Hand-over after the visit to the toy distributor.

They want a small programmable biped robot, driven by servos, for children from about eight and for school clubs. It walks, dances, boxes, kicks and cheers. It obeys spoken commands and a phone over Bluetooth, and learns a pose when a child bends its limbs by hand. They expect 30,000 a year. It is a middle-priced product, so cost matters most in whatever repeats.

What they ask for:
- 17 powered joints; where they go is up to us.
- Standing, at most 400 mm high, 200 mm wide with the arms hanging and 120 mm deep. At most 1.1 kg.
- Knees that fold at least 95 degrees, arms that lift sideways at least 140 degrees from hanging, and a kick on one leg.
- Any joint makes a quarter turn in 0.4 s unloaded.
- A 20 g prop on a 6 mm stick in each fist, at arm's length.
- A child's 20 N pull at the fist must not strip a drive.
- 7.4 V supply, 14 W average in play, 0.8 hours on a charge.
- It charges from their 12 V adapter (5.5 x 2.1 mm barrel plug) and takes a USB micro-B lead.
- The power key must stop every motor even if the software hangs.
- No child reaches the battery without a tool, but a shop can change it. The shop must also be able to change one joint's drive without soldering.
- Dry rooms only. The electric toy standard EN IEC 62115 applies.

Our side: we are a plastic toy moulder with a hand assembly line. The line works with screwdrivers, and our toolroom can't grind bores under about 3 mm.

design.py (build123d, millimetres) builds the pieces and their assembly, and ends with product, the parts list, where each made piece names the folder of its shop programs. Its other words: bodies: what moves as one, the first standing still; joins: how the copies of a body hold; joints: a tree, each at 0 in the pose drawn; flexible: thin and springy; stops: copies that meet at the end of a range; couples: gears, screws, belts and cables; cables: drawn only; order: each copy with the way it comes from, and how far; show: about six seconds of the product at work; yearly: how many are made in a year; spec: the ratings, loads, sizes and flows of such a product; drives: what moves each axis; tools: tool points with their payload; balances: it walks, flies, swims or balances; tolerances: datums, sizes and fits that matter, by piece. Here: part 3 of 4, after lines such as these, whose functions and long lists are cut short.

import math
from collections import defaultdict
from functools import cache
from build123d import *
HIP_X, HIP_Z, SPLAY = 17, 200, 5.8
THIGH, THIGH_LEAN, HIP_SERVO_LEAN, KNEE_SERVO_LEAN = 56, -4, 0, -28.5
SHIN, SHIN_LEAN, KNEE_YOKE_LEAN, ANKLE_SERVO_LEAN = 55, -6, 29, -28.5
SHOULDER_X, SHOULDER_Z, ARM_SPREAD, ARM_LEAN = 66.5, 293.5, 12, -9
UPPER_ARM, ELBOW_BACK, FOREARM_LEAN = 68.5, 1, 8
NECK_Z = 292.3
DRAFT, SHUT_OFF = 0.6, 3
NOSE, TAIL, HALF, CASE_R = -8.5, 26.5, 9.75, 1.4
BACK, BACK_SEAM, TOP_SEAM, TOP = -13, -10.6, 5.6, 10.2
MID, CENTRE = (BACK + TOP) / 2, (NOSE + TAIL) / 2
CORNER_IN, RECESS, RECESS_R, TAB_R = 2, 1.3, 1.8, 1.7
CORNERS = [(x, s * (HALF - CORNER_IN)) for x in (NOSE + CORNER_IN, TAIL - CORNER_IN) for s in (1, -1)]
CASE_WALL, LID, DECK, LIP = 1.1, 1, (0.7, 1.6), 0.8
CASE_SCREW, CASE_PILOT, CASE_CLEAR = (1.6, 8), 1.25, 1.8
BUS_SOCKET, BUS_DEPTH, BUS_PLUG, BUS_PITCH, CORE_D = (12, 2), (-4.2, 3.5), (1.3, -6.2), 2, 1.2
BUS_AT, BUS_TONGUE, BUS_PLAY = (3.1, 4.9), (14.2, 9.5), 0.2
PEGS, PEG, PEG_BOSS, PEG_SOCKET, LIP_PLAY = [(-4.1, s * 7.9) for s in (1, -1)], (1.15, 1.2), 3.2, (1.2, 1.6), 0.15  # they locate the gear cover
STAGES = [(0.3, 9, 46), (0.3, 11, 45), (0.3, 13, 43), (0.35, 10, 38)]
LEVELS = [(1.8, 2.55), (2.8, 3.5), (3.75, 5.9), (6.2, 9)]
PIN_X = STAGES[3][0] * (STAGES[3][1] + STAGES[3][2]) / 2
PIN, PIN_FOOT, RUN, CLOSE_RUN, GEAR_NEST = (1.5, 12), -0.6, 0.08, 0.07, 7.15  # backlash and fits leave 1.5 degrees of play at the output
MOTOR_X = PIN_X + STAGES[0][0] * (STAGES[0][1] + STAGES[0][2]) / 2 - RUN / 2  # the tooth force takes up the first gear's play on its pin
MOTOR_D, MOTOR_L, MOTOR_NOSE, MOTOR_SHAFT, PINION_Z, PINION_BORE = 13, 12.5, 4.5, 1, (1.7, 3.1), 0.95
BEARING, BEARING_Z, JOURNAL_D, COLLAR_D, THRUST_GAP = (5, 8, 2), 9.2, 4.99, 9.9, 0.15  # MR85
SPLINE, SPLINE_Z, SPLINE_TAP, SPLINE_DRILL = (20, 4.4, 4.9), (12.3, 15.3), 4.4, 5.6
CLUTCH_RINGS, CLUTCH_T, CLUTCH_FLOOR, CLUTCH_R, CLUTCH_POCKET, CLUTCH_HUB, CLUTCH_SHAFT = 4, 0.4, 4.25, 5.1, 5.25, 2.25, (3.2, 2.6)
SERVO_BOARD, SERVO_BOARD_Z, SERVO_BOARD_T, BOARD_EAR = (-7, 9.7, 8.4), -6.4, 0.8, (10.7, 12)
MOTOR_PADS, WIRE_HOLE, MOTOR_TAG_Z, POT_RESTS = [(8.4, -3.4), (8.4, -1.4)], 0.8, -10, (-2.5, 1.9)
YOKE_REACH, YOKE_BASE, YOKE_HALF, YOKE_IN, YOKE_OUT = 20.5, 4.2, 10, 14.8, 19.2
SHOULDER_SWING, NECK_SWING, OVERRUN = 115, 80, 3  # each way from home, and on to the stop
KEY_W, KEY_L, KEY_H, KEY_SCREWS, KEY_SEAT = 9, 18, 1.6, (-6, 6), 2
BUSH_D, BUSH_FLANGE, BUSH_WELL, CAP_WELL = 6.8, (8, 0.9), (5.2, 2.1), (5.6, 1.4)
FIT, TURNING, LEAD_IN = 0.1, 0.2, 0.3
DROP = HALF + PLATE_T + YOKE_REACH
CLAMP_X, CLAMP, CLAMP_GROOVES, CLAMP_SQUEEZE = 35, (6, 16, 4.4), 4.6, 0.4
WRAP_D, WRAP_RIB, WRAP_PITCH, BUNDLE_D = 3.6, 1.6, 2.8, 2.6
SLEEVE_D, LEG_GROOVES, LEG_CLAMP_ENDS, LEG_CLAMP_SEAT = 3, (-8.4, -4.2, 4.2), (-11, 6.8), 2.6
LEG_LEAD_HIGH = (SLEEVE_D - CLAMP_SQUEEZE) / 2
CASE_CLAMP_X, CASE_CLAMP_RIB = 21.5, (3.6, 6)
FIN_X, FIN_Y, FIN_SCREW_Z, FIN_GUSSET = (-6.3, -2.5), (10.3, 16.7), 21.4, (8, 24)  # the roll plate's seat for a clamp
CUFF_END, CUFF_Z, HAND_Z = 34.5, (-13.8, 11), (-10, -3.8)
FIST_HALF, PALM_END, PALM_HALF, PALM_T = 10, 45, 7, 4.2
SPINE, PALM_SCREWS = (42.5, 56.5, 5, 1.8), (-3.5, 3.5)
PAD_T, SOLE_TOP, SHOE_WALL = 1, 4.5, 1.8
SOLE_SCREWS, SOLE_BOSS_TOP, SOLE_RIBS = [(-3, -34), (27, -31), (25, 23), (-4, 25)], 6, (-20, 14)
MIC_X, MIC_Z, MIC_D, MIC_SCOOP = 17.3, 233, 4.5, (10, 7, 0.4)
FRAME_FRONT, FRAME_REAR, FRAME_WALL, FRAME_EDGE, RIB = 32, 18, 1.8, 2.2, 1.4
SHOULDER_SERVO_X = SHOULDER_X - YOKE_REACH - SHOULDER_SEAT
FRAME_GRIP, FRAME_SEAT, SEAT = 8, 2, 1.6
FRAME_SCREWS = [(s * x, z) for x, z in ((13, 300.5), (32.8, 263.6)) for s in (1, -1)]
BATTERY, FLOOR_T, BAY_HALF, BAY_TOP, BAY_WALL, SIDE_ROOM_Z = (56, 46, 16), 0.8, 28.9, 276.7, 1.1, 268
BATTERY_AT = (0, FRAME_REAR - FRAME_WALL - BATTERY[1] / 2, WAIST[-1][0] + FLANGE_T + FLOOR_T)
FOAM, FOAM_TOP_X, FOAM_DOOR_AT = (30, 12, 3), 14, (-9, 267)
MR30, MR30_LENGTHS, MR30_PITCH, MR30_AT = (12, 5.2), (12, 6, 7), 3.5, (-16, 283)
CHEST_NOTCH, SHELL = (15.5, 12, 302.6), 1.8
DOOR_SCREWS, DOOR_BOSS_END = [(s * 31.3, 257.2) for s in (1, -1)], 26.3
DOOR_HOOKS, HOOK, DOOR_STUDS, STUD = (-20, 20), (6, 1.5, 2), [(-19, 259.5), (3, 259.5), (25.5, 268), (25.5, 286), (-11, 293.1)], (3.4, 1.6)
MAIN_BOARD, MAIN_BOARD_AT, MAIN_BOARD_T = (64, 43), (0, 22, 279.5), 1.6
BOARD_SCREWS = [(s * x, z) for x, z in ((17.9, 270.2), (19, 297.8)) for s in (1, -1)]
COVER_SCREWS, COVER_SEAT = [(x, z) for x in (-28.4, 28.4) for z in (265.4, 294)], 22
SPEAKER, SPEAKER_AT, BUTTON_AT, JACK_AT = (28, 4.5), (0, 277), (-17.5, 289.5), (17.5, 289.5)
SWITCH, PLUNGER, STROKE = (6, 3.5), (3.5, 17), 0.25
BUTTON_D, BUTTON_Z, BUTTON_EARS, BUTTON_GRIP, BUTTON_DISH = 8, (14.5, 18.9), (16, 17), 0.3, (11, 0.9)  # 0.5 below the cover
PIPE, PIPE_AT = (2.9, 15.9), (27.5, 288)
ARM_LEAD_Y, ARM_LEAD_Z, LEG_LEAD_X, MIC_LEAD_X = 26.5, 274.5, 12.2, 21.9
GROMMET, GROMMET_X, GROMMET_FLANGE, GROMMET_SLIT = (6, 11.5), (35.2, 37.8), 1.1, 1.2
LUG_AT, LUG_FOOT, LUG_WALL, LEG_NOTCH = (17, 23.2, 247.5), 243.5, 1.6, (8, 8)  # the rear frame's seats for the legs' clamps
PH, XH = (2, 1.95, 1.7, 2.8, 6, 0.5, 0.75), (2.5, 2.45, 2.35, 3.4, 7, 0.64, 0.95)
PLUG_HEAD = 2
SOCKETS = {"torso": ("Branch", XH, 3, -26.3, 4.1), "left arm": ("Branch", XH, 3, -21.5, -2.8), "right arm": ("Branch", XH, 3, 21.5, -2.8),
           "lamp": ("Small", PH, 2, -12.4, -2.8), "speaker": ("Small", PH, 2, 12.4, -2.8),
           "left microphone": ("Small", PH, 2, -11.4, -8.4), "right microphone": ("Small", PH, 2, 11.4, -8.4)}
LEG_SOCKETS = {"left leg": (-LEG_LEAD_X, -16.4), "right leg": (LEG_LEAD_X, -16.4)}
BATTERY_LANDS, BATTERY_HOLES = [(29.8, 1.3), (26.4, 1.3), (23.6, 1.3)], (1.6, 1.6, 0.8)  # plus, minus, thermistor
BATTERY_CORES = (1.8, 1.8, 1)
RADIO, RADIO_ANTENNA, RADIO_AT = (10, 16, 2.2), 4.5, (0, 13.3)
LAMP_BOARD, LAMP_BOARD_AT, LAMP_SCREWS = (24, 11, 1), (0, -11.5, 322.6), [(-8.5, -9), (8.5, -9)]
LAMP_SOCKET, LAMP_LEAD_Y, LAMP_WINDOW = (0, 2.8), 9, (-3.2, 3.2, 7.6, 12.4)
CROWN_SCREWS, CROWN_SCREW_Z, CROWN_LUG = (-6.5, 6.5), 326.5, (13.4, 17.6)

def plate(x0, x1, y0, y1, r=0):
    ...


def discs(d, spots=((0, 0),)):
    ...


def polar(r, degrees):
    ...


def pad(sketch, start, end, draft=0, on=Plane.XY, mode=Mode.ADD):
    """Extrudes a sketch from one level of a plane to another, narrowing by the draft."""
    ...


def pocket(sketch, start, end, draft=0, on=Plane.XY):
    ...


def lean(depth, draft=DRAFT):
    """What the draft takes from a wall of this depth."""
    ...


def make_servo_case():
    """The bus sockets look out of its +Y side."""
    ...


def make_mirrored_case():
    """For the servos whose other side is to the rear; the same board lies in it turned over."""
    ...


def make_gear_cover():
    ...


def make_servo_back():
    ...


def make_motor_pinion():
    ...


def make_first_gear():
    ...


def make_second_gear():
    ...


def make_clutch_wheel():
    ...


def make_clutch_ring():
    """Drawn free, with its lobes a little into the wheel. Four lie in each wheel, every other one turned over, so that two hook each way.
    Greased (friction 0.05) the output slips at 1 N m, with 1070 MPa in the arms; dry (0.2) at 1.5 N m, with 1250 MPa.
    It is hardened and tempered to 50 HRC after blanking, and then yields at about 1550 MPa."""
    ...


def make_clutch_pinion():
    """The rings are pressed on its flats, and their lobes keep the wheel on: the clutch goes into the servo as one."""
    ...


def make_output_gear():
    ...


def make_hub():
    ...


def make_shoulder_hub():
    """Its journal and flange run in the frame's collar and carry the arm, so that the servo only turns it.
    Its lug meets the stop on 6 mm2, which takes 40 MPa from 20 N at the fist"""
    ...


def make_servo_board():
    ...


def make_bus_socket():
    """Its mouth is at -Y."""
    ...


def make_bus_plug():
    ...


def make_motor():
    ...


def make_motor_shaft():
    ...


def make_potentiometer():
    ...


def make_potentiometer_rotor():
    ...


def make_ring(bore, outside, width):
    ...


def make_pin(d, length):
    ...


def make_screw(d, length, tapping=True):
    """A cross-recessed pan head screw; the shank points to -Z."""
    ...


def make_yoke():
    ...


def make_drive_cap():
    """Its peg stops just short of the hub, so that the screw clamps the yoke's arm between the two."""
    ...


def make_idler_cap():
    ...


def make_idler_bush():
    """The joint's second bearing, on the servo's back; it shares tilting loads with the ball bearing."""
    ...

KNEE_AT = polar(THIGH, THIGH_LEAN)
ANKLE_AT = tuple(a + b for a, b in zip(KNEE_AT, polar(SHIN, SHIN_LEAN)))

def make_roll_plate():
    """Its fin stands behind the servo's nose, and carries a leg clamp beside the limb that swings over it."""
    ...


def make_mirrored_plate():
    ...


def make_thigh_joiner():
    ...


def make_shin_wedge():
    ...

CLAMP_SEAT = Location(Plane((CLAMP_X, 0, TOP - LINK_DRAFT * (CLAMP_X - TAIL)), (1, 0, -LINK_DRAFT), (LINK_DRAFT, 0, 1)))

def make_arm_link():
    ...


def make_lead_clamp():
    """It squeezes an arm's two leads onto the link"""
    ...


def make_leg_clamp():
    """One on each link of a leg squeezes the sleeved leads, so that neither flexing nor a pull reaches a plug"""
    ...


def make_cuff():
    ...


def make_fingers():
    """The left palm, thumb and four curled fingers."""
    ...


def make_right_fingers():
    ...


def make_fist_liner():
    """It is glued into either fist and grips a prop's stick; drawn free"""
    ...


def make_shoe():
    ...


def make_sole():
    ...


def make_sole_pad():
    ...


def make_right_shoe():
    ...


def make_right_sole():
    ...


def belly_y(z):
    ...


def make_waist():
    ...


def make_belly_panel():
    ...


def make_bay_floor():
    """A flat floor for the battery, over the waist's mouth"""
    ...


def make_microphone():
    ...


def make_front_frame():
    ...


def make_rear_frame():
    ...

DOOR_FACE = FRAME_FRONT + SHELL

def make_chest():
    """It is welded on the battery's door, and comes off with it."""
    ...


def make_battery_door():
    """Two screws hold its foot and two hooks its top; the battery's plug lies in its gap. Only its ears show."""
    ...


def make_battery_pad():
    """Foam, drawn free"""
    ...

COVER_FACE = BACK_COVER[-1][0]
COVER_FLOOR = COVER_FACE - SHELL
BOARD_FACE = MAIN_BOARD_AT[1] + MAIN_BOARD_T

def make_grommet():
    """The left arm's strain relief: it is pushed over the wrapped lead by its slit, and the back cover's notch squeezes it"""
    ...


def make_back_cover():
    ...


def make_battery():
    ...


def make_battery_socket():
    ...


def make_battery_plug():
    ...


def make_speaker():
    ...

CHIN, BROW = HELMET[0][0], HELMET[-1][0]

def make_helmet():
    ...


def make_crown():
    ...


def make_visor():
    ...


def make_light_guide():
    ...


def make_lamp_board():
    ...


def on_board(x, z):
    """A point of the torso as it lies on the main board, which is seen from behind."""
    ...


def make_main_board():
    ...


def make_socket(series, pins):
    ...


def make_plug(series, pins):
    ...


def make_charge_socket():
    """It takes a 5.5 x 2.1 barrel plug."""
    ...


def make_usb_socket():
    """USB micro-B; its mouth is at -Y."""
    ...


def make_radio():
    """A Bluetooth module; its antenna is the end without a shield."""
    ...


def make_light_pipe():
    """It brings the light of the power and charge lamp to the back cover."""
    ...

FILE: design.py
@cache
def make_switch():
    side, high = SWITCH
    with BuildPart() as switch:
        pad(plate(-side / 2, side / 2, -side / 2, side / 2, 0.4), 0, high)
        pocket(discs(PLUNGER[0] + 0.06), high, 1)
    return switch.part


@cache
def make_switch_plunger():
    with BuildPart() as plunger:
        pad(discs(PLUNGER[0]), 1 + STROKE, PLUNGER[1])
        chamfer(plunger.edges().group_by(Axis.Z)[-1], LEAD_IN)
    return plunger.part


@cache
def make_button():
    """A soft cap that stretches over the plunger; its two ears lie under the back cover."""
    with BuildPart() as button:
        pad(discs(BUTTON_D), BUTTON_EARS[0], BUTTON_Z[1], DRAFT)
        fillet(button.edges().group_by(Axis.Z)[-1], 0.8)
        pad(plate(-BUTTON_D / 2 - 1, BUTTON_D / 2 + 1, -2, 2, 0.5), *BUTTON_EARS)
        pad(discs(PLUNGER[0] + 2.5), BUTTON_EARS[0], BUTTON_Z[0], DRAFT)
        pocket(discs(PLUNGER[0] - BUTTON_GRIP), BUTTON_Z[0], PLUNGER[1])
    return button.part


# ---- Where each copy goes, what it moves with, and when it is fitted

places, bodies = defaultdict(list), defaultdict(list, torso=[])
joints, couples, drives, joins, groups, servos, leg_clamps = [], [], [], [], [], {}, {}
CASE_SCREWS, HUB_SCREW, SCREW = "Case screw", "Hub screw, nylon patch", "Screw"
UP, DOWN, AHEAD, BEHIND = Vector(0, 0, 1), Vector(0, 0, -1), Vector(0, -1, 0), Vector(0, 1, 0)
FLIP = Rot(180, 0, 0)

def frame(origin, x, z):
    return Location(Plane(origin, x, z))


def spot(place, x=0, y=0, z=0):
    return [round(v, 3) for v in (place * Pos(x, y, z)).position]


def way(place, x=0, y=0, z=0):
    return [round(v, 5) for v in ((place * Pos(x, y, z)).position - place.position).normalized()]


def put(piece, place, body):
    places[piece].append(place)
    bodies[body].append(copy := f"{piece}-{len(places[piece])}")
    return copy


def step(copies, direction=None, travel=30):
    copies = [copies] if isinstance(copies, str) else copies
    return {"put": copies, "from": list(direction), "travel": travel} if direction else {"put": copies}


def group(name, steps):
    groups.append({"group": name, "steps": steps})
    return "@" + name


def meshed(angle, toward, count, other):
    """The turn of a gear with other teeth that meshes with one of count teeth, and lies toward that bearing from it."""
    return toward + 180 + (180 - count * (angle - toward)) / other


def corner_screws(name, corners):
    """The steps that drive a servo's corner screws, through a bracket's tabs where there are any."""
    case, body, tabbed = servos[name]["case"], servos[name]["body"], servos[name]["tabbed"]
    sunk = [0 if at in tabbed else RECESS for at in corners]
    top = [put(CASE_SCREWS, case * Pos(*at, TOP - z), body) for at, z in zip(corners, sunk)]
    back = [put(CASE_SCREWS, case * Pos(*at, BACK + z) * FLIP, body) for at, z in zip(corners, sunk)]
    return [step(back, way(case, z=-1), 12), step(top, way(case, z=1), 12)]


def servo(name, case, output, parent, child, axis, span, ports, tabbed=(), carried=True, hub_piece="Hub"):
    """One servo and its joint. output: the hub's place. ports: the way that its sockets look.
    carried: the case rides on the child, and the hub on the parent."""
    body, driven = (child, parent) if carried else (parent, child)
    side = round(math.copysign(1, Vector(way(case, y=1)).dot(Vector(ports))))
    lying = case * Pos(0, 0, SERVO_BOARD_Z) * (Pos() if side > 0 else Pos(0, 0, SERVO_BOARD_T) * FLIP)
    seats = [lying * Pos(*BUS_AT, SERVO_BOARD_T) * Rot(0, 0, 180), lying * Pos(BUS_AT) * FLIP][::side]  # the one nearer to the gears first
    sockets = [put("Bus socket", seat, body) for seat in seats]
    servos[name] = {"case": case, "output": output, "body": body, "driven": driven, "tabbed": tabbed, "side": side, "seats": seats, "sockets": sockets}
    up, down = way(case, z=1), way(case, z=-1)
    pointer = spot(case.inverse() * output, x=1)
    counts = [stage[1:] for stage in STAGES]
    third = meshed(math.degrees(math.atan2(pointer[1], pointer[0])), 0, *counts[3][::-1])
    second = meshed(third, 180, *counts[2][::-1])
    first = meshed(second, 0, *counts[1][::-1])
    rotor = meshed(first, 0, *counts[0][::-1])
    gears = {"clutch": (PIN_X, third), "second gear": (0, second), "first gear": (PIN_X, first), "rotor": (MOTOR_X, rotor)}
    at = {gear: case * Pos(x, 0) * Rot(0, 0, angle % 360) for gear, (x, angle) in gears.items()}
    shell, cover, back = (put(piece, case, body) for piece in ("Servo case" if side > 0 else "Mirrored servo case", "Gear cover", "Servo back"))
    motor, shaft = put("Motor", case * Pos(MOTOR_X, 0, DECK[0]), body), put("Motor shaft", at["rotor"] * Pos(0, 0, DECK[0]), f"{name} rotor")
    motor_pinion = put("Motor pinion", at["rotor"], f"{name} rotor")
    pot, wiper = put("Potentiometer", case, body), put("Potentiometer rotor", output, driven)
    board, pin = put("Servo board", lying, body), put("Gear pin", case * Pos(PIN_X, 0, PIN_FOOT), body)
    first_gear, second_gear = put("First gear", at["first gear"], f"{name} first gear"), put("Second gear", at["second gear"], f"{name} second gear")
    clutch_wheel, clutch_pinion = (put(piece, at["clutch"], f"{name} clutch") for piece in ("Clutch wheel", "Clutch pinion"))
    lies = [Pos(0, 0, CLUTCH_FLOOR + k * CLUTCH_T) * (Pos(0, 0, CLUTCH_T) * FLIP if k % 2 else Pos()) for k in range(CLUTCH_RINGS)]
    rings = [put("Clutch ring", at["clutch"] * lie, f"{name} clutch") for lie in reversed(lies)]
    outer, inner = put("Bearing outer ring", case * Pos(0, 0, BEARING_Z), body), put("Bearing inner ring", output * Pos(0, 0, BEARING_Z), driven)
    output_gear, hub = put("Output gear", output, driven), put(hub_piece, output, driven)
    joins.extend([[motor_pinion, shaft, "press"], [motor, shell, "glue"], [pot, shell, "glue"], [outer, cover, "press"],
                  *[[ring, clutch_pinion, "press"] for ring in rings], *[[part, board, "solder"] for part in (pot, *sockets)]])
    if pressed := hub_piece == "Shoulder hub":
        joins.append([hub, output_gear, "press"])
    joints.append({"name": name, "type": "hinge", "on": parent, "moves": child, "at": spot(case), "axis": list(axis), "range": list(span)})
    drives.append({"joint": name, "by": [motor, shaft], "rated": 0.25, "peak": 0.7, "speed": 295})  # the motor through 263:1, at 55% efficiency
    sense = round(Vector(axis).dot(Vector(up))) * (-1 if carried else 1)
    pairs = [(clutch_pinion, output_gear), (second_gear, clutch_wheel), (first_gear, second_gear), (motor_pinion, first_gear)]
    driver = name
    for gear, pair, (small, large) in zip(gears, pairs, reversed(counts)):
        joints.append({"name": f"{name} {gear}", "type": "hinge", "on": body, "moves": f"{name} {gear}", "at": spot(at[gear], z=LEVELS[1][1]), "axis": up})
        couples.append({"follows": f"{name} {gear}", "drive": driver, "ratio": -sense * large / small, "between": list(pair)})
        driver, sense = f"{name} {gear}", 1
    drive = group(f"{name} motor", [step([motor, shaft]), step(motor_pinion, up, 6)])
    clutch = group(f"{name} clutch", [step(clutch_pinion), *[step(part, down, 4) for part in (*rings, clutch_wheel)]])
    lid = group(f"{name} lid", [step(cover), step([outer, inner], down, 8)])
    circuit = group(f"{name} board", [step(board), step(sockets[0], up, 4), step(sockets[1], down, 4)])
    back_screws, lid_screws = corner_screws(name, [c for c in CORNERS if c not in tabbed])
    # A shoulder's hub is pressed on while the case is still open, with an anvil under the stub.
    early, late = ([step(hub, up, 8)], []) if pressed else ([], [step(hub, up, 8)])
    # The potentiometer slides onto the output gear's stub, which centres it, and is then glued where it lies.
    return group(f"{name} servo", [
        step(shell), step(drive, down, 18), step(pin, up, 14), step(first_gear, up, 12), step(second_gear, up, 12), step(clutch, up, 10),
        step(output_gear, up, 16), step(lid, up, 12), lid_screws, *early, step([pot, wiper], down, 14), step(circuit, down, 10), step(back, down, 8),
        back_screws, *late])


def bus_plug(seat, socket, body):
    joins.append([plug := put("Bus plug", seat, body), socket, "press"])
    return step(plug, way(seat, y=-1), 7)


def plug_in(name, count=2):
    """A chain's last servo takes one plug, and the others two."""
    return [bus_plug(seat, socket, servos[name]["body"]) for seat, socket in zip(servos[name]["seats"][:count], servos[name]["sockets"])]


def yoke_on(place, body):
    """The steps that screw a yoke to its key."""
    screws = [put(SCREW, place * Pos(KEY_H + KEY_SEAT - YOKE_REACH, 0, z) * Rot(0, 90, 0), body) for z in KEY_SCREWS]
    return [step(put("Yoke", place, body), way(place, x=1), 5), step(screws, way(place, x=1), 32)]


def pivots(name, caps=True):
    """The steps that lock a servo in its yoke: caps, bush and centre screws."""
    case, output, body, driven = (servos[name][k] for k in ("case", "output", "body", "driven"))
    up, down = way(case, z=1), way(case, z=-1)
    steps = [step(put("Drive cap", output, driven), up, 6), step(put("Idler cap", output, driven), down, 6)] if caps else []
    return [*steps, step(put(HUB_SCREW, output * Pos(0, 0, YOKE_OUT - CAP_WELL[1]), driven), up, 12), step(put("Idler bush", case, body), down, 12),
            step(put("Idler screw", case * Pos(0, 0, BUSH_WELL[1] - YOKE_OUT) * FLIP, body), down, 14)]


def leg_clamp(link, seat, body):
    """The steps that clamp a leg's leads on one of its links."""
    leg_clamps[link] = (body, seat)
    return [step(put("Leg clamp", seat, body), way(seat, z=1), 6), step(put(SCREW, seat * Pos(0, 0, LEG_CLAMP_SEAT), body), way(seat, z=1), 10)]


def case_clamp(name):
    """A clamp on the drafted side of a servo, between its sockets and its tail."""
    case, body, side = (servos[name][k] for k in ("case", "body", "side"))
    return leg_clamp(body, case * frame((CASE_CLAMP_X, side * (HALF - lean(TOP_SEAM - MID)), MID), (-side, 0, 0), (0, side, -lean(1))), body)


def roll_block(name, unit, yoke, body, plugs):
    """A roll servo with its plate and the pitch yoke on that; it is plugged and clamped before a yoke or shoe covers its sockets."""
    case, tabbed = servos[name]["case"], servos[name]["tabbed"]
    side = math.copysign(1, tabbed[0][1])
    fin = case * frame((FIN_X[0], side * sum(FIN_Y) / 2, FIN_SCREW_Z), (0, -1, 0), (-1, 0, 0))
    return [step(unit), step(put("Roll plate" if side > 0 else "Mirrored roll plate", case, body), way(case, y=side), 8), *corner_screws(name, tabbed),
            *yoke_on(yoke, body), *plug_in(name, plugs), *leg_clamp(body, fin, body)]


def build_leg(side, s):
    hip_yoke = frame((s * HIP_X, 0, HIP_Z), DOWN, BEHIND)
    leg = Pos(s * HIP_X, 0, HIP_Z) * Rot(0, -s * SPLAY, 0)
    hip, thigh, shin, ankle, foot = (f"{side} {link}" for link in ("hip", "thigh", "shin", "ankle", "foot"))

    def pitch(at, angle, inward=0):
        down, forward = polar(1, angle)
        return leg * frame((s * (CENTRE - inward), -at[1], -DROP - at[0]), (0, -forward, -down), (-s, 0, 0))

    def mirrored(case):
        """Joiner and wedge are even about the case's middle, so the right leg takes them turned over."""
        return case if s > 0 else case * Pos(0, 0, 2 * MID) * FLIP

    across, abduct, tail = way(leg, x=-1), (0, -s, 0), CORNERS[2:]
    hip_case, hip_pitch_yoke = leg * frame((0, 0, 0), (s, 0, 0), BEHIND), pitch((0, 0), 0)
    thigh_case, knee_case = pitch((0, 0), HIP_SERVO_LEAN), pitch(KNEE_AT, KNEE_SERVO_LEAN + 180)
    knee_yoke, shin_case = pitch(KNEE_AT, KNEE_YOKE_LEAN + 180), pitch(ANKLE_AT, ANKLE_SERVO_LEAN + 180, -MID)
    ankle_yoke = pitch(ANKLE_AT, 180, -MID)
    ankle_case = leg * frame((s * MID, -ANKLE_AT[1], -2 * DROP - ANKLE_AT[0]), (s, 0, 0), BEHIND)
    ankle_at = ankle_case.position
    stand = Pos(ankle_at.X, ankle_at.Y, 0)
    below, above = (CORNERS[::2], CORNERS[1::2])[::s]
    # The hip roll servo's tail comes up to its yoke at 30 degrees.
    units = [servo(f"{side} hip roll", hip_case, hip_yoke, "torso", hip, abduct, (-10 - SPLAY, 30 - SPLAY), UP, below),
             servo(f"{side} hip pitch", thigh_case, hip_pitch_yoke, hip, thigh, across, (-90, 90), BEHIND, tail),
             servo(f"{side} knee", knee_case, knee_yoke, thigh, shin, way(leg, x=1), (-10, 110), BEHIND, tail, False),
             servo(f"{side} ankle pitch", shin_case, ankle_yoke, shin, ankle, across, (-70, 70), BEHIND, tail, False),
             servo(f"{side} ankle roll", ankle_case, frame(ankle_at, UP, BEHIND), ankle, foot, abduct, (SPLAY - 25, SPLAY + 25), DOWN, above, False)]
    hip_block = group(hip, roll_block(f"{side} hip roll", units[0], hip_pitch_yoke, hip, 2))
    thigh_block = group(thigh, [step(put("Thigh joiner", mirrored(thigh_case), thigh)), step(units[1], way(thigh_case, x=-1), 8),
                                *corner_screws(f"{side} hip pitch", tail),
                                step(units[2], way(knee_case, x=-1), 8), *corner_screws(f"{side} knee", tail)])
    shin_block = group(shin, [step(units[3]), step(put("Shin wedge", mirrored(shin_case), shin), way(shin_case, x=1), 8),
                              *corner_screws(f"{side} ankle pitch", tail), *yoke_on(knee_yoke, shin)])
    ankle_block = group(ankle, roll_block(f"{side} ankle roll", units[4], ankle_yoke, ankle, 1))
    shoe, sole = (put(f"{side.title()} {piece}", stand, foot) for piece in ("shoe", "sole"))
    tread = put("Sole pad", stand if s > 0 else stand * Pos(0, 0, PAD_T) * Rot(0, 180, 0), foot)
    sole_screws = [put(SCREW, stand * Pos(s * x, y, SOLE_BOSS_TOP - SEAT) * FLIP, foot) for x, y in SOLE_SCREWS]
    joins.append([tread, sole, "glue"])
    foot_block = group(foot, [step(shoe), step(sole, DOWN, 8), step(sole_screws, DOWN, 14), step(tread, DOWN, 5)])
    whole = group(f"{side} leg", [step(hip_block), step(thigh_block, way(hip_pitch_yoke, x=1), 28), *pivots(f"{side} hip pitch"),
                                  step(shin_block, way(knee_yoke, x=-1), 28), *pivots(f"{side} knee"),
                                  step(ankle_block, way(ankle_yoke, x=-1), 28), *pivots(f"{side} ankle pitch"),
                                  step(foot_block, DOWN, 28), *pivots(f"{side} ankle roll", False),
                                  *plug_in(f"{side} hip pitch"), *plug_in(f"{side} knee"), *plug_in(f"{side} ankle pitch"),
                                  *case_clamp(f"{side} hip pitch"), *case_clamp(f"{side} ankle pitch")])
    return yoke_on(hip_yoke, "torso"), [step(whole, DOWN, 28), *pivots(f"{side} hip roll")]


def build_arm(side, s):
    shoulder, upper, forearm, tail = f"{side} shoulder", f"{side} upper arm", f"{side} forearm", CORNERS[2:]
    swung = Pos(s * SHOULDER_X, 0, SHOULDER_Z) * Rot(-ARM_LEAN, 0, 0)
    arm, out = swung * Rot(0, -s * ARM_SPREAD, 0), (s, 0, 0)
    in_torso = frame((s * SHOULDER_SERVO_X, 0, SHOULDER_Z), AHEAD, out)
    shoulder_yoke, upper_case = swung * frame((0, 0, 0), out, BEHIND), arm * frame((0, 0, 0), DOWN, BEHIND)
    down, forward = polar(1, FOREARM_LEAN)
    elbow_yoke, forearm_case = (arm * frame((0, ELBOW_BACK, -UPPER_ARM), x, (-s, 0, 0)) for x in (DOWN, (0, -forward, -down)))
    pitch, roll, elbow = (f"{side} {joint}" for joint in ("shoulder pitch", "shoulder roll", "elbow"))
    units = [servo(pitch, in_torso, in_torso * Rot(0, 0, -s * ARM_LEAN), "torso", shoulder, (-1, 0, 0),
                   (-SHOULDER_SWING - ARM_LEAN, SHOULDER_SWING - ARM_LEAN), DOWN, carried=False, hub_piece="Shoulder hub"),
             servo(roll, upper_case, shoulder_yoke, shoulder, upper, way(swung, y=-s), (-10 - ARM_SPREAD, 160 - ARM_SPREAD), (-s, 0, 0), tail),
             servo(elbow, forearm_case, elbow_yoke, upper, forearm, way(arm, x=-1), (-95 - FOREARM_LEAN, 95 - FOREARM_LEAN), BEHIND, tail)]
    clamp_seat, rear = upper_case * CLAMP_SEAT * Rot(0, 0, 90 - 90 * servos[roll]["side"]), way(upper_case * CLAMP_SEAT, z=1)
    clamp, clamp_screw = put("Lead clamp", clamp_seat, upper), put(SCREW, clamp_seat * Pos(0, 0, KEY_SEAT), upper)
    palm_screws = [put(SCREW, forearm_case * Pos(CUFF_END - SHELL, y, HAND_Z[1] + PALM_T / 2) * Rot(0, -90, 0), forearm) for y in PALM_SCREWS]
    fingers, liner = (put(piece, forearm_case, forearm) for piece in (f"{side.title()} fingers", "Fist liner"))
    joins.append([liner, fingers, "glue"])
    hand = group(f"{side} hand", [step(put("Cuff", forearm_case, forearm)),
                                  step(fingers, way(forearm_case, z=1), 20),
                                  step(palm_screws, way(forearm_case, x=-1), 16),
                                  step(liner, way(forearm_case, y=1), 24)])
    forearm_block = group(forearm, [step(units[2]), step(hand, way(forearm_case, x=1), 8), *corner_screws(elbow, tail)])
    whole = group(f"{side} arm", [step(units[1]), step(put("Arm link", upper_case, upper), way(upper_case, x=1), 8), *corner_screws(roll, tail),
                                  *yoke_on(elbow_yoke, upper), step(forearm_block, way(elbow_yoke, x=1), 28), *pivots(elbow),
                                  *plug_in(roll), *plug_in(elbow, 1), step(clamp, rear, 6), step(clamp_screw, rear, 12)])
    return group(f"{pitch} plugged", [step(units[0]), *plug_in(pitch)]), [*yoke_on(shoulder_yoke, shoulder), step(whole, out, 28), *pivots(roll)]


def from_behind(x, y, z):
    """A place whose Z points out of the robot's back."""
    return frame((x, y, z), (-1, 0, 0), BEHIND)


ON_LAMP = Pos(LAMP_BOARD_AT) * Pos(*LAMP_SOCKET, LAMP_BOARD[2])


def build_head():
    neck = frame((0, 0, NECK_Z), AHEAD, UP)
    unit = servo("neck", neck, neck, "torso", "head", (0, 0, 1), (-NECK_SWING, NECK_SWING), (-1, 0, 0), carried=False)
    centre_screw = put(HUB_SCREW, neck * Pos(0, 0, YOKE_IN + KEY_H + KEY_SEAT), "head")
    helmet, visor, guide, crown = (put(piece, Pos(), "head") for piece in ("Helmet", "Visor", "Light guide", "Crown"))
    joins.append([guide, visor, "glue"])
    lamp_screws = [put(SCREW, Pos(x, y, LAMP_BOARD_AT[2] + LAMP_BOARD[2]), "head") for x, y in LAMP_SCREWS]
    crown_screws = [put(SCREW, from_behind(x, CROWN_LUG[1] + SEAT, CROWN_SCREW_Z), "head") for x in CROWN_SCREWS]
    board, socket, plug = put("Lamp board", Pos(LAMP_BOARD_AT), "head"), put("Small socket", ON_LAMP, "head"), put("Small plug", ON_LAMP, "head")
    joins.extend([[socket, board, "solder"], [plug, socket, "press"]])  # the plug holds by its friction catch
    face, lamp = group("face", [step(visor), step(guide, BEHIND, 16)]), group("lamp", [step(board), step(socket, UP, 6)])
    return group("neck plugged", [step(unit), *plug_in("neck", 1)]), [
        step(helmet, UP, 8), step(centre_screw, UP, 32), step(face, UP, 26), {"put": [lamp], "path": [[0, 6, 0], [0, 0, 14]]},
        step(lamp_screws, UP, 16), step(plug, UP, 8), step(crown, UP, 10), step(crown_screws, BEHIND, 12)]


ON_BOARD = from_behind(MAIN_BOARD_AT[0], BOARD_FACE, MAIN_BOARD_AT[2])
ON_FRAME = frame((MR30_AT[0], -FRAME_FRONT - MR30[1] / 2, MR30_AT[1]), UP, (1, 0, 0))


def build_main_board():
    board, at_button = put("Main board", from_behind(*MAIN_BOARD_AT), "torso"), ON_BOARD * Pos(on_board(*BUTTON_AT))
    sockets, plugs = ([put(f"{kind} {half}", ON_BOARD * Pos(x, y), "torso") for kind, _, _, x, y in SOCKETS.values()] for half in ("socket", "plug"))
    ports = [put("Charge socket", ON_BOARD * Pos(on_board(*JACK_AT)), "torso"), put("USB socket", ON_BOARD * Pos(0, -MAIN_BOARD[1] / 2 - 0.6), "torso"),
             put("Radio", ON_BOARD * Pos(RADIO_AT), "torso")]
    leg_seats = [ON_BOARD * Pos(at) for at in LEG_SOCKETS.values()]
    leg_sockets = [put("Bus socket", seat, "torso") for seat in leg_seats]
    switch, plunger, button = put("Switch", at_button, "torso"), put("Switch plunger", at_button, "button"), put("Button", at_button, "button")
    joins.extend([*[[part, board, "solder"] for part in (*sockets, *leg_sockets, *ports, switch)],
                  *[[plug, socket, "press"] for plug, socket in zip(plugs, sockets)], [button, plunger, "press"]])
    joints.append({"name": "power button", "type": "slide", "on": "torso", "moves": "button", "at": spot(at_button, z=SWITCH[1]), "axis": list(AHEAD),
                   "range": [0, STROKE]})
    fitted = group("main board", [step(board), step(sockets + leg_sockets + ports, BEHIND, 6), step([switch, plunger], BEHIND, 6), step(button, BEHIND, 6)])
    return fitted, [step(plugs, BEHIND, 8), *[bus_plug(seat, socket, "torso") for seat, socket in zip(leg_seats, leg_sockets)]]


def build_battery(front):
    """The pack goes in last, from the front, and is plugged there; foam on its top and on the door keeps it still."""
    pack, chest, door = put("Battery", Pos(BATTERY_AT), "torso"), put("Chest plate", Pos(), "torso"), put("Battery door", Pos(), "torso")
    socket, plug = (put(f"Battery {half}", ON_FRAME, "torso") for half in ("socket", "plug"))
    top_pads = [put("Battery pad", Pos(BATTERY_AT) * Pos(s * FOAM_TOP_X, 0, BATTERY[2]) * Rot(0, 0, 90), "torso") for s in (1, -1)]
    door_pad = put("Battery pad", from_behind(FOAM_DOOR_AT[0], -FRAME_FRONT, FOAM_DOOR_AT[1]), "torso")
    screws = [put(SCREW, from_behind(x, -DOOR_FACE, z) * FLIP, "torso") for x, z in DOOR_SCREWS]
    joins.extend([[socket, front, "glue"], [plug, socket, "press"], *[[foam, pack, "glue"] for foam in top_pads], [door_pad, door, "glue"], [door, chest, "weld"]])
    padded = group("battery", [step(pack), step(top_pads, UP, 5)])
    lid = group("door", [step(chest), step(door, BEHIND, 8), step(door_pad, BEHIND, 5)])
    return [step(socket, AHEAD, 8), step(padded, AHEAD, 52), step(plug, (1, 0, 0), 8), {"put": [lid], "path": [[0, 0, -HOOK[2]], [0, -14, 0]]},
            step(screws, AHEAD, 14)]


def build_torso(hip_yokes, units):
    shells = ("Front frame", "Rear frame", "Back cover", "Waist", "Belly panel")
    front, rear, cover, waist, belly = (put(piece, Pos(), "torso") for piece in shells)
    screws = lambda spots, y: step([put(SCREW, from_behind(x, y, z), "torso") for x, z in spots], BEHIND, 40)
    mics = [put("Microphone", from_behind(s * MIC_X, belly_y(MIC_Z) + 0.9, MIC_Z), "torso") for s in (1, -1)]
    floor = put("Bay floor", Pos(0, 0, BATTERY_AT[2] - FLOOR_T), "torso")
    speaker = put("Speaker", from_behind(SPEAKER_AT[0], COVER_FLOOR, SPEAKER_AT[1]) * FLIP, "torso")
    pipe = put("Light pipe", from_behind(PIPE_AT[0], COVER_FACE, PIPE_AT[1]), "torso")
    grommets = [put("Grommet", Pos(0, FRAME_REAR, ARM_LEAD_Z) * Rot(0, turn, 0), "torso") for turn in (0, 180)]
    joins.extend([[belly, waist, "glue"], [floor, waist, "glue"], [speaker, cover, "glue"], [pipe, cover, "press"], *[[mic, waist, "press"] for mic in mics]])
    pelvis = group("pelvis", [step(waist), step(belly, AHEAD, 6), {"put": mics, "path": [[0, 8, 0], [0, 0, 30]]}, step(floor, UP, 5), *hip_yokes])
    board, plugs = build_main_board()
    clamps = [fit for side, s in SIDES for fit in leg_clamp(f"{side} lug", frame((s * LUG_AT[0], *LUG_AT[1:]), (0, 0, s), BEHIND), "torso")]
    back = group("back", [step(cover), step(speaker, AHEAD, 28), step(pipe, BEHIND, 18)])
    return ([step(front), step(pelvis, BEHIND, 34), step(units, BEHIND, 34), step(rear, BEHIND, 22), screws(FRAME_SCREWS, FRAME_SEAT),
             step(board, BEHIND, 10), screws(BOARD_SCREWS, BOARD_FACE)],
            [*plugs, *clamps, step(grommets, BEHIND, 14), step(back, BEHIND, 28), screws(COVER_SCREWS, COVER_SEAT + SEAT), *build_battery(front)])


SIDES = (("left", 1), ("right", -1))
legs, arms, head = [build_leg(*side) for side in SIDES], [build_arm(*side) for side in SIDES], build_head()
torso = build_torso(legs[0][0] + legs[1][0], [arms[0][0], arms[1][0], head[0]])
order = [*groups, *torso[0], *head[1], *arms[0][1], *arms[1][1], *legs[0][1], *legs[1][1], *torso[1]]


# ---- Leads

def via(body, place, *points):
    """Points of a lead in a place's coordinates: x, y, z and heading."""
    return [[body, spot(place, *point[:3]), way(place, *point[3:])] for point in points]


def on_servo(name, *points):
    return via(servos[name]["body"], servos[name]["case"], *points)


def in_torso(s, *points):
    """Points given for the left side."""
    return via("torso", Pos(), *[(s * x, y, z, s * dx, dy, dz) for x, y, z, dx, dy, dz in points])


def on_pins(points, row):
    """Marks a lead's end with the step from one of its pins or pads to the next."""
    return [[*points[0], Vector(row)], *points[1:]]


def core(points, d, k, count):
    """One core of a lead: it starts on its own pin, and runs on in a bundle with the others."""
    if count == 1:
        return [point[:3] for point in points]
    (body, at, heading, row), middle = points[0], k - (count - 1) / 2
    laid = [[body, spot(Pos(Vector(at) + row * middle)), heading]]
    offset = row.cross(Vector(heading)).normalized().rotate(Axis((0, 0, 0), heading), 360 * middle / count) * (d / 2 / math.sin(math.pi / count))
    for body, at, ahead in points[1:]:
        if (turn := Vector(heading).cross(Vector(ahead))).length > 0.001:
            offset = offset.rotate(Axis((0, 0, 0), turn), Vector(heading).get_angle(Vector(ahead)))
        laid.append([body, spot(Pos(Vector(at) + offset)), heading := ahead])
    return laid


def lead(d, colours, start, end):
    """A core for each colour. Both lists of points run outward from their ends."""
    for k, colour in enumerate(colours):
        out, back = (core(points, d, k, len(colours)) for points in (start, end))
        cables.append({"d": d, "finish": f"{colour} plastic", "through": out + [[body, at, [-v for v in heading]] for body, at, heading in reversed(back)]})


def beside(name, *points):
    """Points on a servo, with y counted toward its sockets."""
    side = servos[name]["side"]
    return on_servo(name, *[(x, side * y, z, dx, side * dy, dz) for x, y, z, dx, dy, dz in points])


def from_seat(body, seat):
    """Out of a bus plug, whose first three places are used."""
    return on_pins(via(body, seat, (-BUS_PITCH / 2, BUS_PLUG[1], BUS_SOCKET[1] / 2, 0, -1, 0)), Vector(way(seat, x=1)) * BUS_PITCH)


def from_port(name, k, *points):
    return from_seat(servos[name]["body"], servos[name]["seats"][k]) + beside(name, *points)


def round_nose(name, k, *more):
    """A roll servo's lead: over its free side, and round its nose between the gear cover and the yoke or ear."""
    lane, level = FIN_X[0] - LEG_LEAD_HIGH - SLEEVE_D * k, FIN_SCREW_Z + LEG_GROOVES[0]
    return from_port(name, k, (-0.5 - 2.4 * k, 14.2, 0.6 - 4 * k, -0.6 - 0.3 * k, 0, 2.1), (lane + 1.8, 12.8, 8.4, 0, -0.4, 1), (lane, 6, level, 0, -1, 0), *more)


def along_back(name, k):
    """A pitch servo's lead: out of its plug and toward its tail, low enough for a yoke to pass over it."""
    return from_port(name, k, (10.5, 14.5, MID + LEG_GROOVES[1 - k] + 1.2, 1, 0, -0.1))


def gripped(link, groove, toward):
    """Through a groove of a link's clamp."""
    body, seat = leg_clamps[link]
    s = math.copysign(1, Vector(way(seat, x=1)).dot(toward))
    return via(body, seat, *[(s * end * (CLAMP[0] + 1) / 2, LEG_GROOVES[groove], LEG_LEAD_HIGH, s, 0, 0) for end in (-1, 1)])


def turned_back(link, toward):
    """Through a clamp's middle groove and round its screw, to come back through the next."""
    body, seat = leg_clamps[link]
    s = math.copysign(1, Vector(way(seat, x=1)).dot(toward))
    return gripped(link, 1, toward) + via(body, seat, (s * ((CLAMP[0] + 1) / 2 + LEG_GROOVES[2]), 0, LEG_LEAD_HIGH, 0, 1, 0))


def sleeved(start, span, end):
    """A leg's lead: its cores, and the sleeve over their span. start and end run from the plugs to that span."""
    lead(CORE_D, BUS, start + span, end)
    cables.append({"d": SLEEVE_D, "finish": "black plastic", "through": span})


def from_plug(name):
    _, series, _, x, y = SOCKETS[name]
    return on_pins(via("torso", ON_BOARD, (x, y, series[4] + PLUG_HEAD, 0, 0, 1)), Vector(way(ON_BOARD, x=1)) * series[0])


def through_window(s, x, z):
    """From the main board's side through the rear frame."""
    return in_torso(s, (x, BOARD_FACE + 7, z, 0, -1, 0), (x, FRAME_REAR - 1, z, 0, -1, 0))


def spiral(start, end):
    """The turns of a wrap's strip along a straight run; beyond it, where the lead flexes, it is smooth"""
    run = Vector(end) - Vector(start)
    coil = Edge.make_helix(WRAP_PITCH, run.length - WRAP_PITCH, (WRAP_D - WRAP_RIB / 4) / 2, start, run)
    quarters = round(4 * run.length / WRAP_PITCH)
    return [via("torso", Pos(), (*coil @ (k / quarters), *coil % (k / quarters)))[0] for k in range(quarters + 1)]


def wire_arm(side, s):
    """Both leads are clamped on the arm's link and lie in bows behind it, long enough for the joints' whole ranges.
    The wrapped one leaves the clamp toward the shoulder, so that it points at the torso however the arm is raised."""
    roll, elbow = f"{side} shoulder roll", f"{side} elbow"
    inside = in_torso(s, (26.9, 36.6, 275.4, 0.5, 0, -0.2), (30.4, 30.6, 273.2, -0.1, -0.8, 0.2))
    wrapped = in_torso(s, (GROMMET_X[0] - GROMMET_FLANGE, ARM_LEAD_Y, ARM_LEAD_Z, 1, 0, 0), (42, ARM_LEAD_Y + 0.6, ARM_LEAD_Z - 0.3, 15, 6, -3.5),
                       (57, ARM_LEAD_Y + 6.6, ARM_LEAD_Z - 3.8, 15, 6, -3.5))
    clamped = lambda y, d, toward: beside(roll, *[(CLAMP_X + toward * end * (CLAMP[0] / 2 + 1), y, TOP + d / 2 - CLAMP_SQUEEZE / 2, toward, 0, 0) for end in (-1, 1)])
    loop = clamped(CLAMP_GROOVES, WRAP_D, -1) + beside(roll, (21.5, 5.5, 14.5, -1, 0.2, 0.6), (1, -0.5, 30.5, -0.2, -0.4, 0.9), (5, -5, 43.5, 1, -0.2, 1),
                                                       (17.5, -4, 48, 1, 0.3, -0.1), (28, 3, 40.5, 0.4, 0.8, -1))
    feed = from_port(roll, 1, (11, 14.6, -5.5, 1, 0, 0.6), (18.5, 12.6, 5, 0.8, -0.2, 1), (27, 9.4, 15.5, 1, -0.3, 1), (39, 7.5, 24, 1, -0.1, 0), (45, 5.5, 18, 0, -0.2, -1))
    lead(CORE_D, BUS, from_plug(f"{side} arm") + inside + wrapped, feed + loop)
    lead(WRAP_D, ["black"], wrapped, loop)
    lead(WRAP_RIB, ["black"], [*spiral(wrapped[1][1], wrapped[2][1]), wrapped[2]], loop)
    onward = from_port(roll, 0, (10, 14.6, 0.5, 1, -0.2, 1), (13.5, 11.6, 11, 0.3, -0.6, 1), (15.5, 2, 15, 0.4, -1, 0.1), (22.5, -CLAMP_GROOVES, 14, 1, -0.1, -0.3))
    bow = beside(roll, (48, -11, TOP + 4.5, 1, 0, 0.3), (54, 0, TOP + 5, -0.1, 1, 0), (59.5, 9, TOP + 6, 1, 0, 0.3), (66, 1, TOP + 8, 0.6, -1, 0))
    lead(CORE_D, BUS, onward + clamped(-CLAMP_GROOVES, BUNDLE_D, 1) + bow, from_port(elbow, 0))


def wire_leg(side, s):
    """A lead that crosses a joint is clamped on both links and lies in a bow behind it. Between the clamps the leads over hip roll, hip pitch,
    knee and ankle pitch are 61, 88, 85 and 88 long. The ranges' ends ask 57, 54, 64 and 53; the rest keeps the bends at 3.5 diameters."""
    hip_roll, hip_pitch, knee, ankle_pitch, ankle_roll = (f"{side} {joint}" for joint in ("hip roll", "hip pitch", "knee", "ankle pitch", "ankle roll"))
    lug, hip, thigh, shin, ankle = (f"{side} {link}" for link in ("lug", "hip", "thigh", "shin", "ankle"))
    to_knee = lambda z, drift: beside(hip_pitch, (32, 11.6, z, 1, 0.05, drift))
    waist_bow = in_torso(s, (12, 37, 216.5, 0, 0, -1))
    hip_bow = beside(hip_pitch, (-4, 19.5, 20, 0.7, 1, 0.5), (1, 33, 19.5, 0.1, 1, -0.6), (1.5, 39, 7.5, 0, -0.1, -1),
                     (2, 31, -3.5, 0.1, -1, -0.4), (5.5, 17.5, -2, 0.7, -1, 0.6))
    knee_bow = beside(knee, (7, 23, -9.5, -1, 0.6, 0.3), (-5.5, 25.5, -1.5, -0.9, -0.4, 0.9), (-13.5, 14, 5, -0.1, -1, 0.1), (-12.5, 0, -1, -0.1, -1, -0.9))
    ankle_bow = beside(ankle_pitch, (4, 16.5, -4, -0.7, 0.9, -0.9), (-3, 28.5, -6.5, -0.7, 1, 0.4), (-10, 34.5, 3, -0.4, 0, 1),
                       (-12.5, 29, 14.5, -0.1, -1, 0.8), (-12.5, 16, 18, -0.1, -1, -0.1))
    sleeved(from_seat("torso", ON_BOARD * Pos(LEG_SOCKETS[f"{side} leg"])), gripped(lug, 1, DOWN) + waist_bow + gripped(hip, 2, DOWN),
            round_nose(hip_roll, 1, (-11.4, -2, 14.6, 0.1, -1, 0.35)) + turned_back(hip, DOWN))
    sleeved(round_nose(hip_roll, 0), gripped(hip, 0, DOWN) + hip_bow + gripped(thigh, 2, DOWN) + to_knee(1.8, -0.25), along_back(knee, 0))
    sleeved(along_back(hip_pitch, 0), gripped(thigh, 1, DOWN) + to_knee(-6, -0.1), along_back(knee, 1))
    sleeved(along_back(hip_pitch, 1), gripped(thigh, 0, DOWN) + knee_bow + gripped(shin, 0, DOWN), along_back(ankle_pitch, 1))
    sleeved(along_back(ankle_pitch, 0) + turned_back(shin, UP), gripped(shin, 2, DOWN) + ankle_bow + gripped(ankle, 0, DOWN), round_nose(ankle_roll, 0))

def wire_torso():
    left, right = (f"{side} shoulder pitch" for side, _ in SIDES)
    duct = BAY_TOP + BAY_WALL + 2  # the level of the leads under the shoulders' servos
    lead(CORE_D, BUS, from_plug("torso") + in_torso(1, (31, 36.1, 282.4, 1.2, 0, -0.5)) + through_window(1, 33.6, 280.4),
         from_port(left, 0) + in_torso(1, (32, 1, duct, 0.6, 0.5, 0.4), (34.5, 5, duct, 0.1, 0.7, -0.3)))
    lead(CORE_D, BUS, from_port(left, 1) + in_torso(1, (13.5, 2, duct, -0.7, 0.8, 0.5), (11.5, 7, duct + 0.9, -0.3, 1, 0.1), (6, 12, duct + 1.4, -1, 0, 0)),
         from_port(right, 0) + in_torso(-1, (19, 9, duct, -0.7, 1, 0), (15, 11.4, duct + 0.4, -1, 0.2, 0.1)))
    lead(CORE_D, BUS, from_port(right, 1) + in_torso(-1, (26, -14.5, duct, -0.1, -0.9, 0.1), (19, -19, duct, -1, 0, 0)),
         from_port("neck", 0) + in_torso(-1, (14.5, -6, 285.1, 0, -1.2, -1), (14, -14, duct, 0.1, -1, 0)))
    for side, s in SIDES:
        under_board = [(MIC_LEAD_X, y, z, 0, -1, fall) for y, z, fall in ((BOARD_FACE + 7, 258.6, -0.1), (FRAME_REAR - 1, 257.2, -0.1), (10, 255.6, -0.35))]
        lead(0.5, PAIR, from_plug(f"{side} microphone") + in_torso(s, *under_board),
             on_pins(in_torso(s, (MIC_X, belly_y(MIC_Z) + 4.3, MIC_Z, 0, 1, 0)), (1.8, 0, 0)))
    # The lamp lead has a plug at each end, and slides through the helmet's floor as the head turns.
    to_neck = in_torso(1, (27, 14.8, 280.2, -1, 0, -0.2), (10, 14.8, 282, -1, 0.3, 0.1), (0, 13.5, 292, 0, -0.1, 1), (0, 11, 301.5, 0, -0.3, 1))
    in_head = via("head", Pos(), (0, 0, 340, 0, 1, 0), (0, 7, 333, 0, -0.2, -1), (0, 1, 323, 0, 0, -1), (0, LAMP_LEAD_Y, CHIN + 0.8, 0, 0, -1))
    lead(0.5, PAIR, from_plug("lamp") + in_torso(1, (19, 34.6, 279.8, 1, 0, 0.1), (28, 34, 279.6, 1, 0, -0.1)) + through_window(1, 32.9, 278) + to_neck,
         on_pins(via("head", ON_LAMP, (0, 0, PH[4] + PLUG_HEAD, 0, 0, 1)), (PH[0], 0, 0)) + in_head)
    # The speaker's lead lies in a loop, so that the back cover can be held aside to unplug it.
    slack = in_torso(-1, (10, 34.5, 286, -0.6, 0, 1), (0, 34, 293, -1, 0, 0), (-9, 34, 281, 0, 0, -1), (1, 34.5, 268, 1, 0, 0), (9.5, 36.4, 273, 0, 0.2, 1))
    lead(0.5, PAIR, from_plug("speaker") + slack, on_pins(in_torso(-1, (6.9, COVER_FLOOR - 3.8, SPEAKER_AT[1], 1, 0, 0)), (0, 0, 3)))


def wire_battery():
    """The main board's pigtail runs beside the bay to its socket on the frame's front; the pack's own lead leaves the pack's front."""
    long, _, grip = MR30_LENGTHS
    face, duct = BATTERY_AT[1] - BATTERY[1] / 2, BAY_TOP + BAY_WALL + 2
    for k, (land, d, colour) in enumerate(zip(BATTERY_LANDS, BATTERY_CORES, (*PAIR, "white"))):
        pin, x = (k - 1) * MR30_PITCH, 34.4 - 2.4 * k
        pigtail = via("torso", ON_BOARD, (*land, -MAIN_BOARD_T, 0, 0, -1)) + in_torso(-1, (x, 4, duct, 0, -1, 0), (x - 3, -28.6, duct + 0.4, -0.2, -1, 0))
        lead(d, [colour], pigtail, via("torso", ON_FRAME, (pin, 0, 0, 0, 0, -1)))
        x = 11 + 2.6 * k
        lead(d, [colour], in_torso(1, (x, face, 265, 0, -1, 0), (x, -35.4, 271, 0, 0, 1)), via("torso", ON_FRAME, (pin, 0, long + grip, 0, 0, 1)))


# Rails: the 2S battery gives 7.4 V, 2 A walking and 17 A with every motor stalled, and bears 20 A. Its three cores (18 AWG for plus
# and minus, and its thermistor's) reach the main board by an MR30 plug, and its plus passes a 20 A fuse and two MOSFETs side by side.
# Stop: each press of the power button toggles a flip-flop that works these MOSFETs, so that it cuts every drive without the controller,
# and the power stays on through a reset. A step-down converter gives 3.3 V, 0.5 A to the controller, radio, amplifier and microphones.
# Charging: a 12 V adapter feeds an LT3652, which gives 1 A up to 8.4 V, ends the charge, and pauses it outside 0 to 40 C at the thermistor.
# A reversed adapter meets a diode before the charger's input, and 100 kOhm before its shutdown pin.
# Motors: each has a DRV8231A bridge on its servo board, limited to 1 A, and two wires to it; the ATtiny reads the current and folds it back
# to 0.35 A after a second. Each potentiometer is soldered into that board and read by the ATtiny. There are no brakes or fans.
# Bus: five chains of three cores (7.4 V, ground, data; 22 AWG, 7 A), plugged at both ends. Each leg (5 A at stall) has 5.5 A plugs and
# a 6.3 A fuse; each arm (2 A) and the torso's three servos (3 A) have a 3 A plug at the main board and a 3 A fuse.
# Visor lamps (0.1 A fuse), speaker and microphones: a two-core lead each, to a socket of its own on the main board.
# The limbs' cores are fine-stranded (0.08 mm).
cables, BUS, PAIR = [], ["black"] * 3, ["red", "black"]
# In a mirrored case the board lies turned over, which swaps the ends of the potentiometer's track. The motor's wires are crossed there,
# so that one program closes the loop the right way in every servo; which way an angle counts is written with the servo's address.
for name in servos:
    for (x, y), colour in zip(MOTOR_PADS, PAIR[::servos[name]["side"]]):
        can = MOTOR_X - math.sqrt(MOTOR_D ** 2 / 4 - y ** 2)
        lead(0.6, [colour], beside(name, (can, y, MOTOR_TAG_Z, -1, 0, 0)), beside(name, (x, y, SERVO_BOARD_Z, 0, 0, -1)))
for side, s in SIDES:
    wire_arm(side, s)
    wire_leg(side, s)
wire_torso()
wire_battery()


if __name__ == "__main__":
    assembly = Compound(children=[
        *[place * make_servo_case() for place in places["Servo case"]],  # Servo case
        *[place * make_mirrored_case() for place in places["Mirrored servo case"]],  # Mirrored servo case
        *[place * make_gear_cover() for place in places["Gear cover"]],  # Gear cover
        *[place * make_servo_back() for place in places["Servo back"]],  # Servo back
        *[place * make_motor() for place in places["Motor"]],  # Motor
        *[place * make_motor_shaft() for place in places["Motor shaft"]],  # Motor shaft
        *[place * make_motor_pinion() for place in places["Motor pinion"]],  # Motor pinion
        *[place * make_first_gear() for place in places["First gear"]],  # First gear
        *[place * make_second_gear() for place in places["Second gear"]],  # Second gear
        *[place * make_clutch_wheel() for place in places["Clutch wheel"]],  # Clutch wheel
        *[place * make_clutch_ring() for place in places["Clutch ring"]],  # Clutch ring
        *[place * make_clutch_pinion() for place in places["Clutch pinion"]],  # Clutch pinion
        *[place * make_output_gear() for place in places["Output gear"]],  # Output gear
        *[place * make_pin(*PIN) for place in places["Gear pin"]],  # Gear pin
        *[place * make_ring(BEARING[1] - 1.6, BEARING[1], BEARING[2]) for place in places["Bearing outer ring"]],  # Bearing outer ring
        *[place * make_ring(BEARING[0], BEARING[0] + 1.3, BEARING[2]) for place in places["Bearing inner ring"]],  # Bearing inner ring
        *[place * make_potentiometer() for place in places["Potentiometer"]],  # Potentiometer
        *[place * make_potentiometer_rotor() for place in places["Potentiometer rotor"]],  # Potentiometer rotor
        *[place * make_servo_board() for place in places["Servo board"]],  # Servo board
        *[place * make_hub() for place in places["Hub"]],  # Hub
        *[place * make_shoulder_hub() for place in places["Shoulder hub"]],  # Shoulder hub
        *[place * make_yoke() for place in places["Yoke"]],  # Yoke
        *[place * make_drive_cap() for place in places["Drive cap"]],  # Drive cap
        *[place * make_idler_cap() for place in places["Idler cap"]],  # Idler cap
        *[place * make_idler_bush() for place in places["Idler bush"]],  # Idler bush
        *[place * make_roll_plate() for place in places["Roll plate"]],  # Roll plate
        *[place * make_mirrored_plate() for place in places["Mirrored roll plate"]],  # Mirrored roll plate
        *[place * make_thigh_joiner() for place in places["Thigh joiner"]],  # Thigh joiner
        *[place * make_shin_wedge() for place in places["Shin wedge"]],  # Shin wedge
        *[place * make_arm_link() for place in places["Arm link"]],  # Arm link
        *[place * make_lead_clamp() for place in places["Lead clamp"]],  # Lead clamp
        *[place * make_leg_clamp() for place in places["Leg clamp"]],  # Leg clamp
        *[place * make_cuff() for place in places["Cuff"]],  # Cuff
        *[place * make_fingers() for place in places["Left fingers"]],  # Left fingers
        *[place * make_right_fingers() for place in places["Right fingers"]],  # Right fingers
        *[place * make_fist_liner() for place in places["Fist liner"]],  # Fist liner
        *[place * make_shoe() for place in places["Left shoe"]],  # Left shoe
        *[place * make_right_shoe() for place in places["Right shoe"]],  # Right shoe
        *[place * make_sole() for place in places["Left sole"]],  # Left sole
        *[place * make_right_sole() for place in places["Right sole"]],  # Right sole
        *[place * make_sole_pad() for place in places["Sole pad"]],  # Sole pad
        *[place * make_waist() for place in places["Waist"]],  # Waist
        *[place * make_belly_panel() for place in places["Belly panel"]],  # Belly panel
        *[place * make_bay_floor() for place in places["Bay floor"]],  # Bay floor
        *[place * make_front_frame() for place in places["Front frame"]],  # Front frame
        *[place * make_rear_frame() for place in places["Rear frame"]],  # Rear frame
        *[place * make_chest() for place in places["Chest plate"]],  # Chest plate
        *[place * make_battery_door() for place in places["Battery door"]],  # Battery door
        *[place * make_battery_pad() for place in places["Battery pad"]],  # Battery pad
        *[place * make_back_cover() for place in places["Back cover"]],  # Back cover
        *[place * make_grommet() for place in places["Grommet"]],  # Grommet
        *[place * make_helmet() for place in places["Helmet"]],  # Helmet
        *[place * make_crown() for place in places["Crown"]],  # Crown
        *[place * make_visor() for place in places["Visor"]],  # Visor
        *[place * make_light_guide() for place in places["Light guide"]],  # Light guide
        *[place * make_lamp_board() for place in places["Lamp board"]],  # Lamp board
        *[place * make_main_board() for place in places["Main board"]],  # Main board
        *[place * make_battery_socket() for place in places["Battery socket"]],  # Battery socket
        *[place * make_battery_plug() for place in places["Battery plug"]],  # Battery plug
        *[place * make_bus_socket() for place in places["Bus socket"]],  # Bus socket
        *[place * make_bus_plug() for place in places["Bus plug"]],  # Bus plug
        *[place * make_socket(XH, 3) for place in places["Branch socket"]],  # Branch socket
        *[place * make_plug(XH, 3) for place in places["Branch plug"]],  # Branch plug
        *[place * make_socket(PH, 2) for place in places["Small socket"]],  # Small socket
        *[place * make_plug(PH, 2) for place in places["Small plug"]],  # Small plug
        *[place * make_charge_socket() for place in places["Charge socket"]],  # Charge socket
        *[place * make_usb_socket() for place in places["USB socket"]],  # USB socket
        *[place * make_radio() for place in places["Radio"]],  # Radio
        *[place * make_switch() for place in places["Switch"]],  # Switch
        *[place * make_switch_plunger() for place in places["Switch plunger"]],  # Switch plunger
        *[place * make_light_pipe() for place in places["Light pipe"]],  # Light pipe
        *[place * make_button() for place in places["Button"]],  # Button
        *[place * make_battery() for place in places["Battery"]],  # Battery
        *[place * make_speaker() for place in places["Speaker"]],  # Speaker
        *[place * make_microphone() for place in places["Microphone"]],  # Microphone
        *[place * make_screw(*CASE_SCREW) for place in places["Case screw"]],  # Case screw
        *[place * make_screw(2, 6) for place in places["Screw"]],  # Screw
        *[place * make_screw(2.5, 8) for place in places["Idler screw"]],  # Idler screw
        *[place * make_screw(2, 6, False) for place in places["Hub screw, nylon patch"]],  # Hub screw, nylon patch
    ])

WHITE, BLACK, GEAR_STEEL = "#e9eaee plastic", "#17191c plastic", "case-hardening steel 16MnCr5"


def plastic(name, colour, grams):
    return {"bought": name, "material": "PA6", "finish": f"{colour} plastic", "grams": grams}


def leg(side, hip, knee, hip_roll=0, ankle_roll=0, back=0):
    """back: how far the ankle leans the body back from upright."""
    angles = {"hip roll": hip_roll, "hip pitch": hip, "knee": knee, "ankle pitch": knee - hip - back, "ankle roll": ankle_roll}
    return {f"{side} {joint}": angle for joint, angle in angles.items()}


def arm(side, pitch, roll, elbow):
    return {f"{side} shoulder pitch": pitch, f"{side} shoulder roll": roll, f"{side} elbow": elbow}


def on_pegs(d):
    """Datums: the seam under the gear cover, and the flanks of the two pegs or of their sockets."""
    return [[NOSE + CASE_WALL / 2, 0, TOP_SEAM], *[[x + d / 2, y, TOP_SEAM + PEG[1] / 2] for x, y in PEGS]]


def made(folder, material, finish):
    return {"folder": folder, "material": material, "finish": finish}


OVER_LEFT = {**leg("left", 24, 42, -14, 14), **leg("right", 4, 0, 14, -14)}
KNEE_UP = {**leg("left", 13, 24, -3, 13, 3), **leg("right", 55, 85, 14, -10)}
MOTOR = "coreless DC motor 13 mm with knurled shaft, 7.4 V, 13000 rpm, 5 mN m and 1 A at stall"
POT = "hollow-shaft potentiometer 10 kOhm, 333 degrees, for a 2 mm D shaft"
TACTILE = "tactile switch 6 x 6 x 17, 50 mA"
BALL_BEARING = "open ball bearing MR85 5x8x2"
product = {
    "name": "Programmable toy biped robot with 17 servos",
    "yearly": 30000,
    "pieces": {
        "Servo case": made("servo_case", "PA6-GF30", BLACK),
        "Mirrored servo case": made("mirrored_case", "PA6-GF30", BLACK),
        "Gear cover": made("gear_cover", "PA6-GF30", BLACK),
        "Servo back": made("servo_back", "PA6-GF30", BLACK),
        "Motor": {"bought": MOTOR, "material": "steel", "finish": "nickel", "grams": 8.5},
        "Motor shaft": {"bought": MOTOR, "material": "steel", "finish": "steel", "grams": 0.1},
        "Motor pinion": made("motor_pinion", "brass C360", "brass"),
        "First gear": made("first_gear", GEAR_STEEL, "steel"),
        "Second gear": made("second_gear", GEAR_STEEL, "steel"),
        "Clutch wheel": made("clutch_wheel", GEAR_STEEL, "steel"),
        "Clutch ring": {**made("clutch_ring", "spring steel", "steel"), "flexible": True},
        "Clutch pinion": made("clutch_pinion", GEAR_STEEL, "steel"),
        "Output gear": {**made("output_gear", GEAR_STEEL, "steel"),
                        "threads": [{"male": False, "d": 2, "pitch": 0.4, "from": [0, 0, SPLINE_Z[1]], "to": [0, 0, SPLINE_Z[1] - SPLINE_TAP]}]},
        "Gear pin": {"bought": "hardened dowel pin ISO 8734 1.5 x 12", "material": "bearing steel 100Cr6", "finish": "steel", "grams": 0.17},
        "Bearing outer ring": {"bought": BALL_BEARING, "material": "steel", "finish": "steel", "grams": 0.2},
        "Bearing inner ring": {"bought": BALL_BEARING, "material": "steel", "finish": "steel", "grams": 0.1},
        "Potentiometer": {"bought": POT, "material": "PBT-GF30", "finish": "blue plastic", "grams": 0.5},
        "Potentiometer rotor": {"bought": POT, "material": "PBT-GF30", "finish": "white plastic", "grams": 0.1},
        "Servo board": made("servo_board", "FR4", "green"),
        "Hub": made("hub", "PA6-GF30", WHITE),
        "Shoulder hub": made("shoulder_hub", "acetal (POM)", BLACK),
        "Yoke": made("yoke", "PC impact-modified", WHITE),
        "Drive cap": made("drive_cap", "PC-ABS", BLACK),
        "Idler cap": made("idler_cap", "PA6-GF30", BLACK),
        "Idler bush": made("idler_bush", "acetal (POM)", BLACK),
        "Roll plate": made("roll_plate", "PA6-GF30", BLACK),
        "Mirrored roll plate": made("mirrored_plate", "PA6-GF30", BLACK),
        "Thigh joiner": made("thigh_joiner", "PC impact-modified", BLACK),
        "Shin wedge": made("shin_wedge", "PA6-GF30", BLACK),
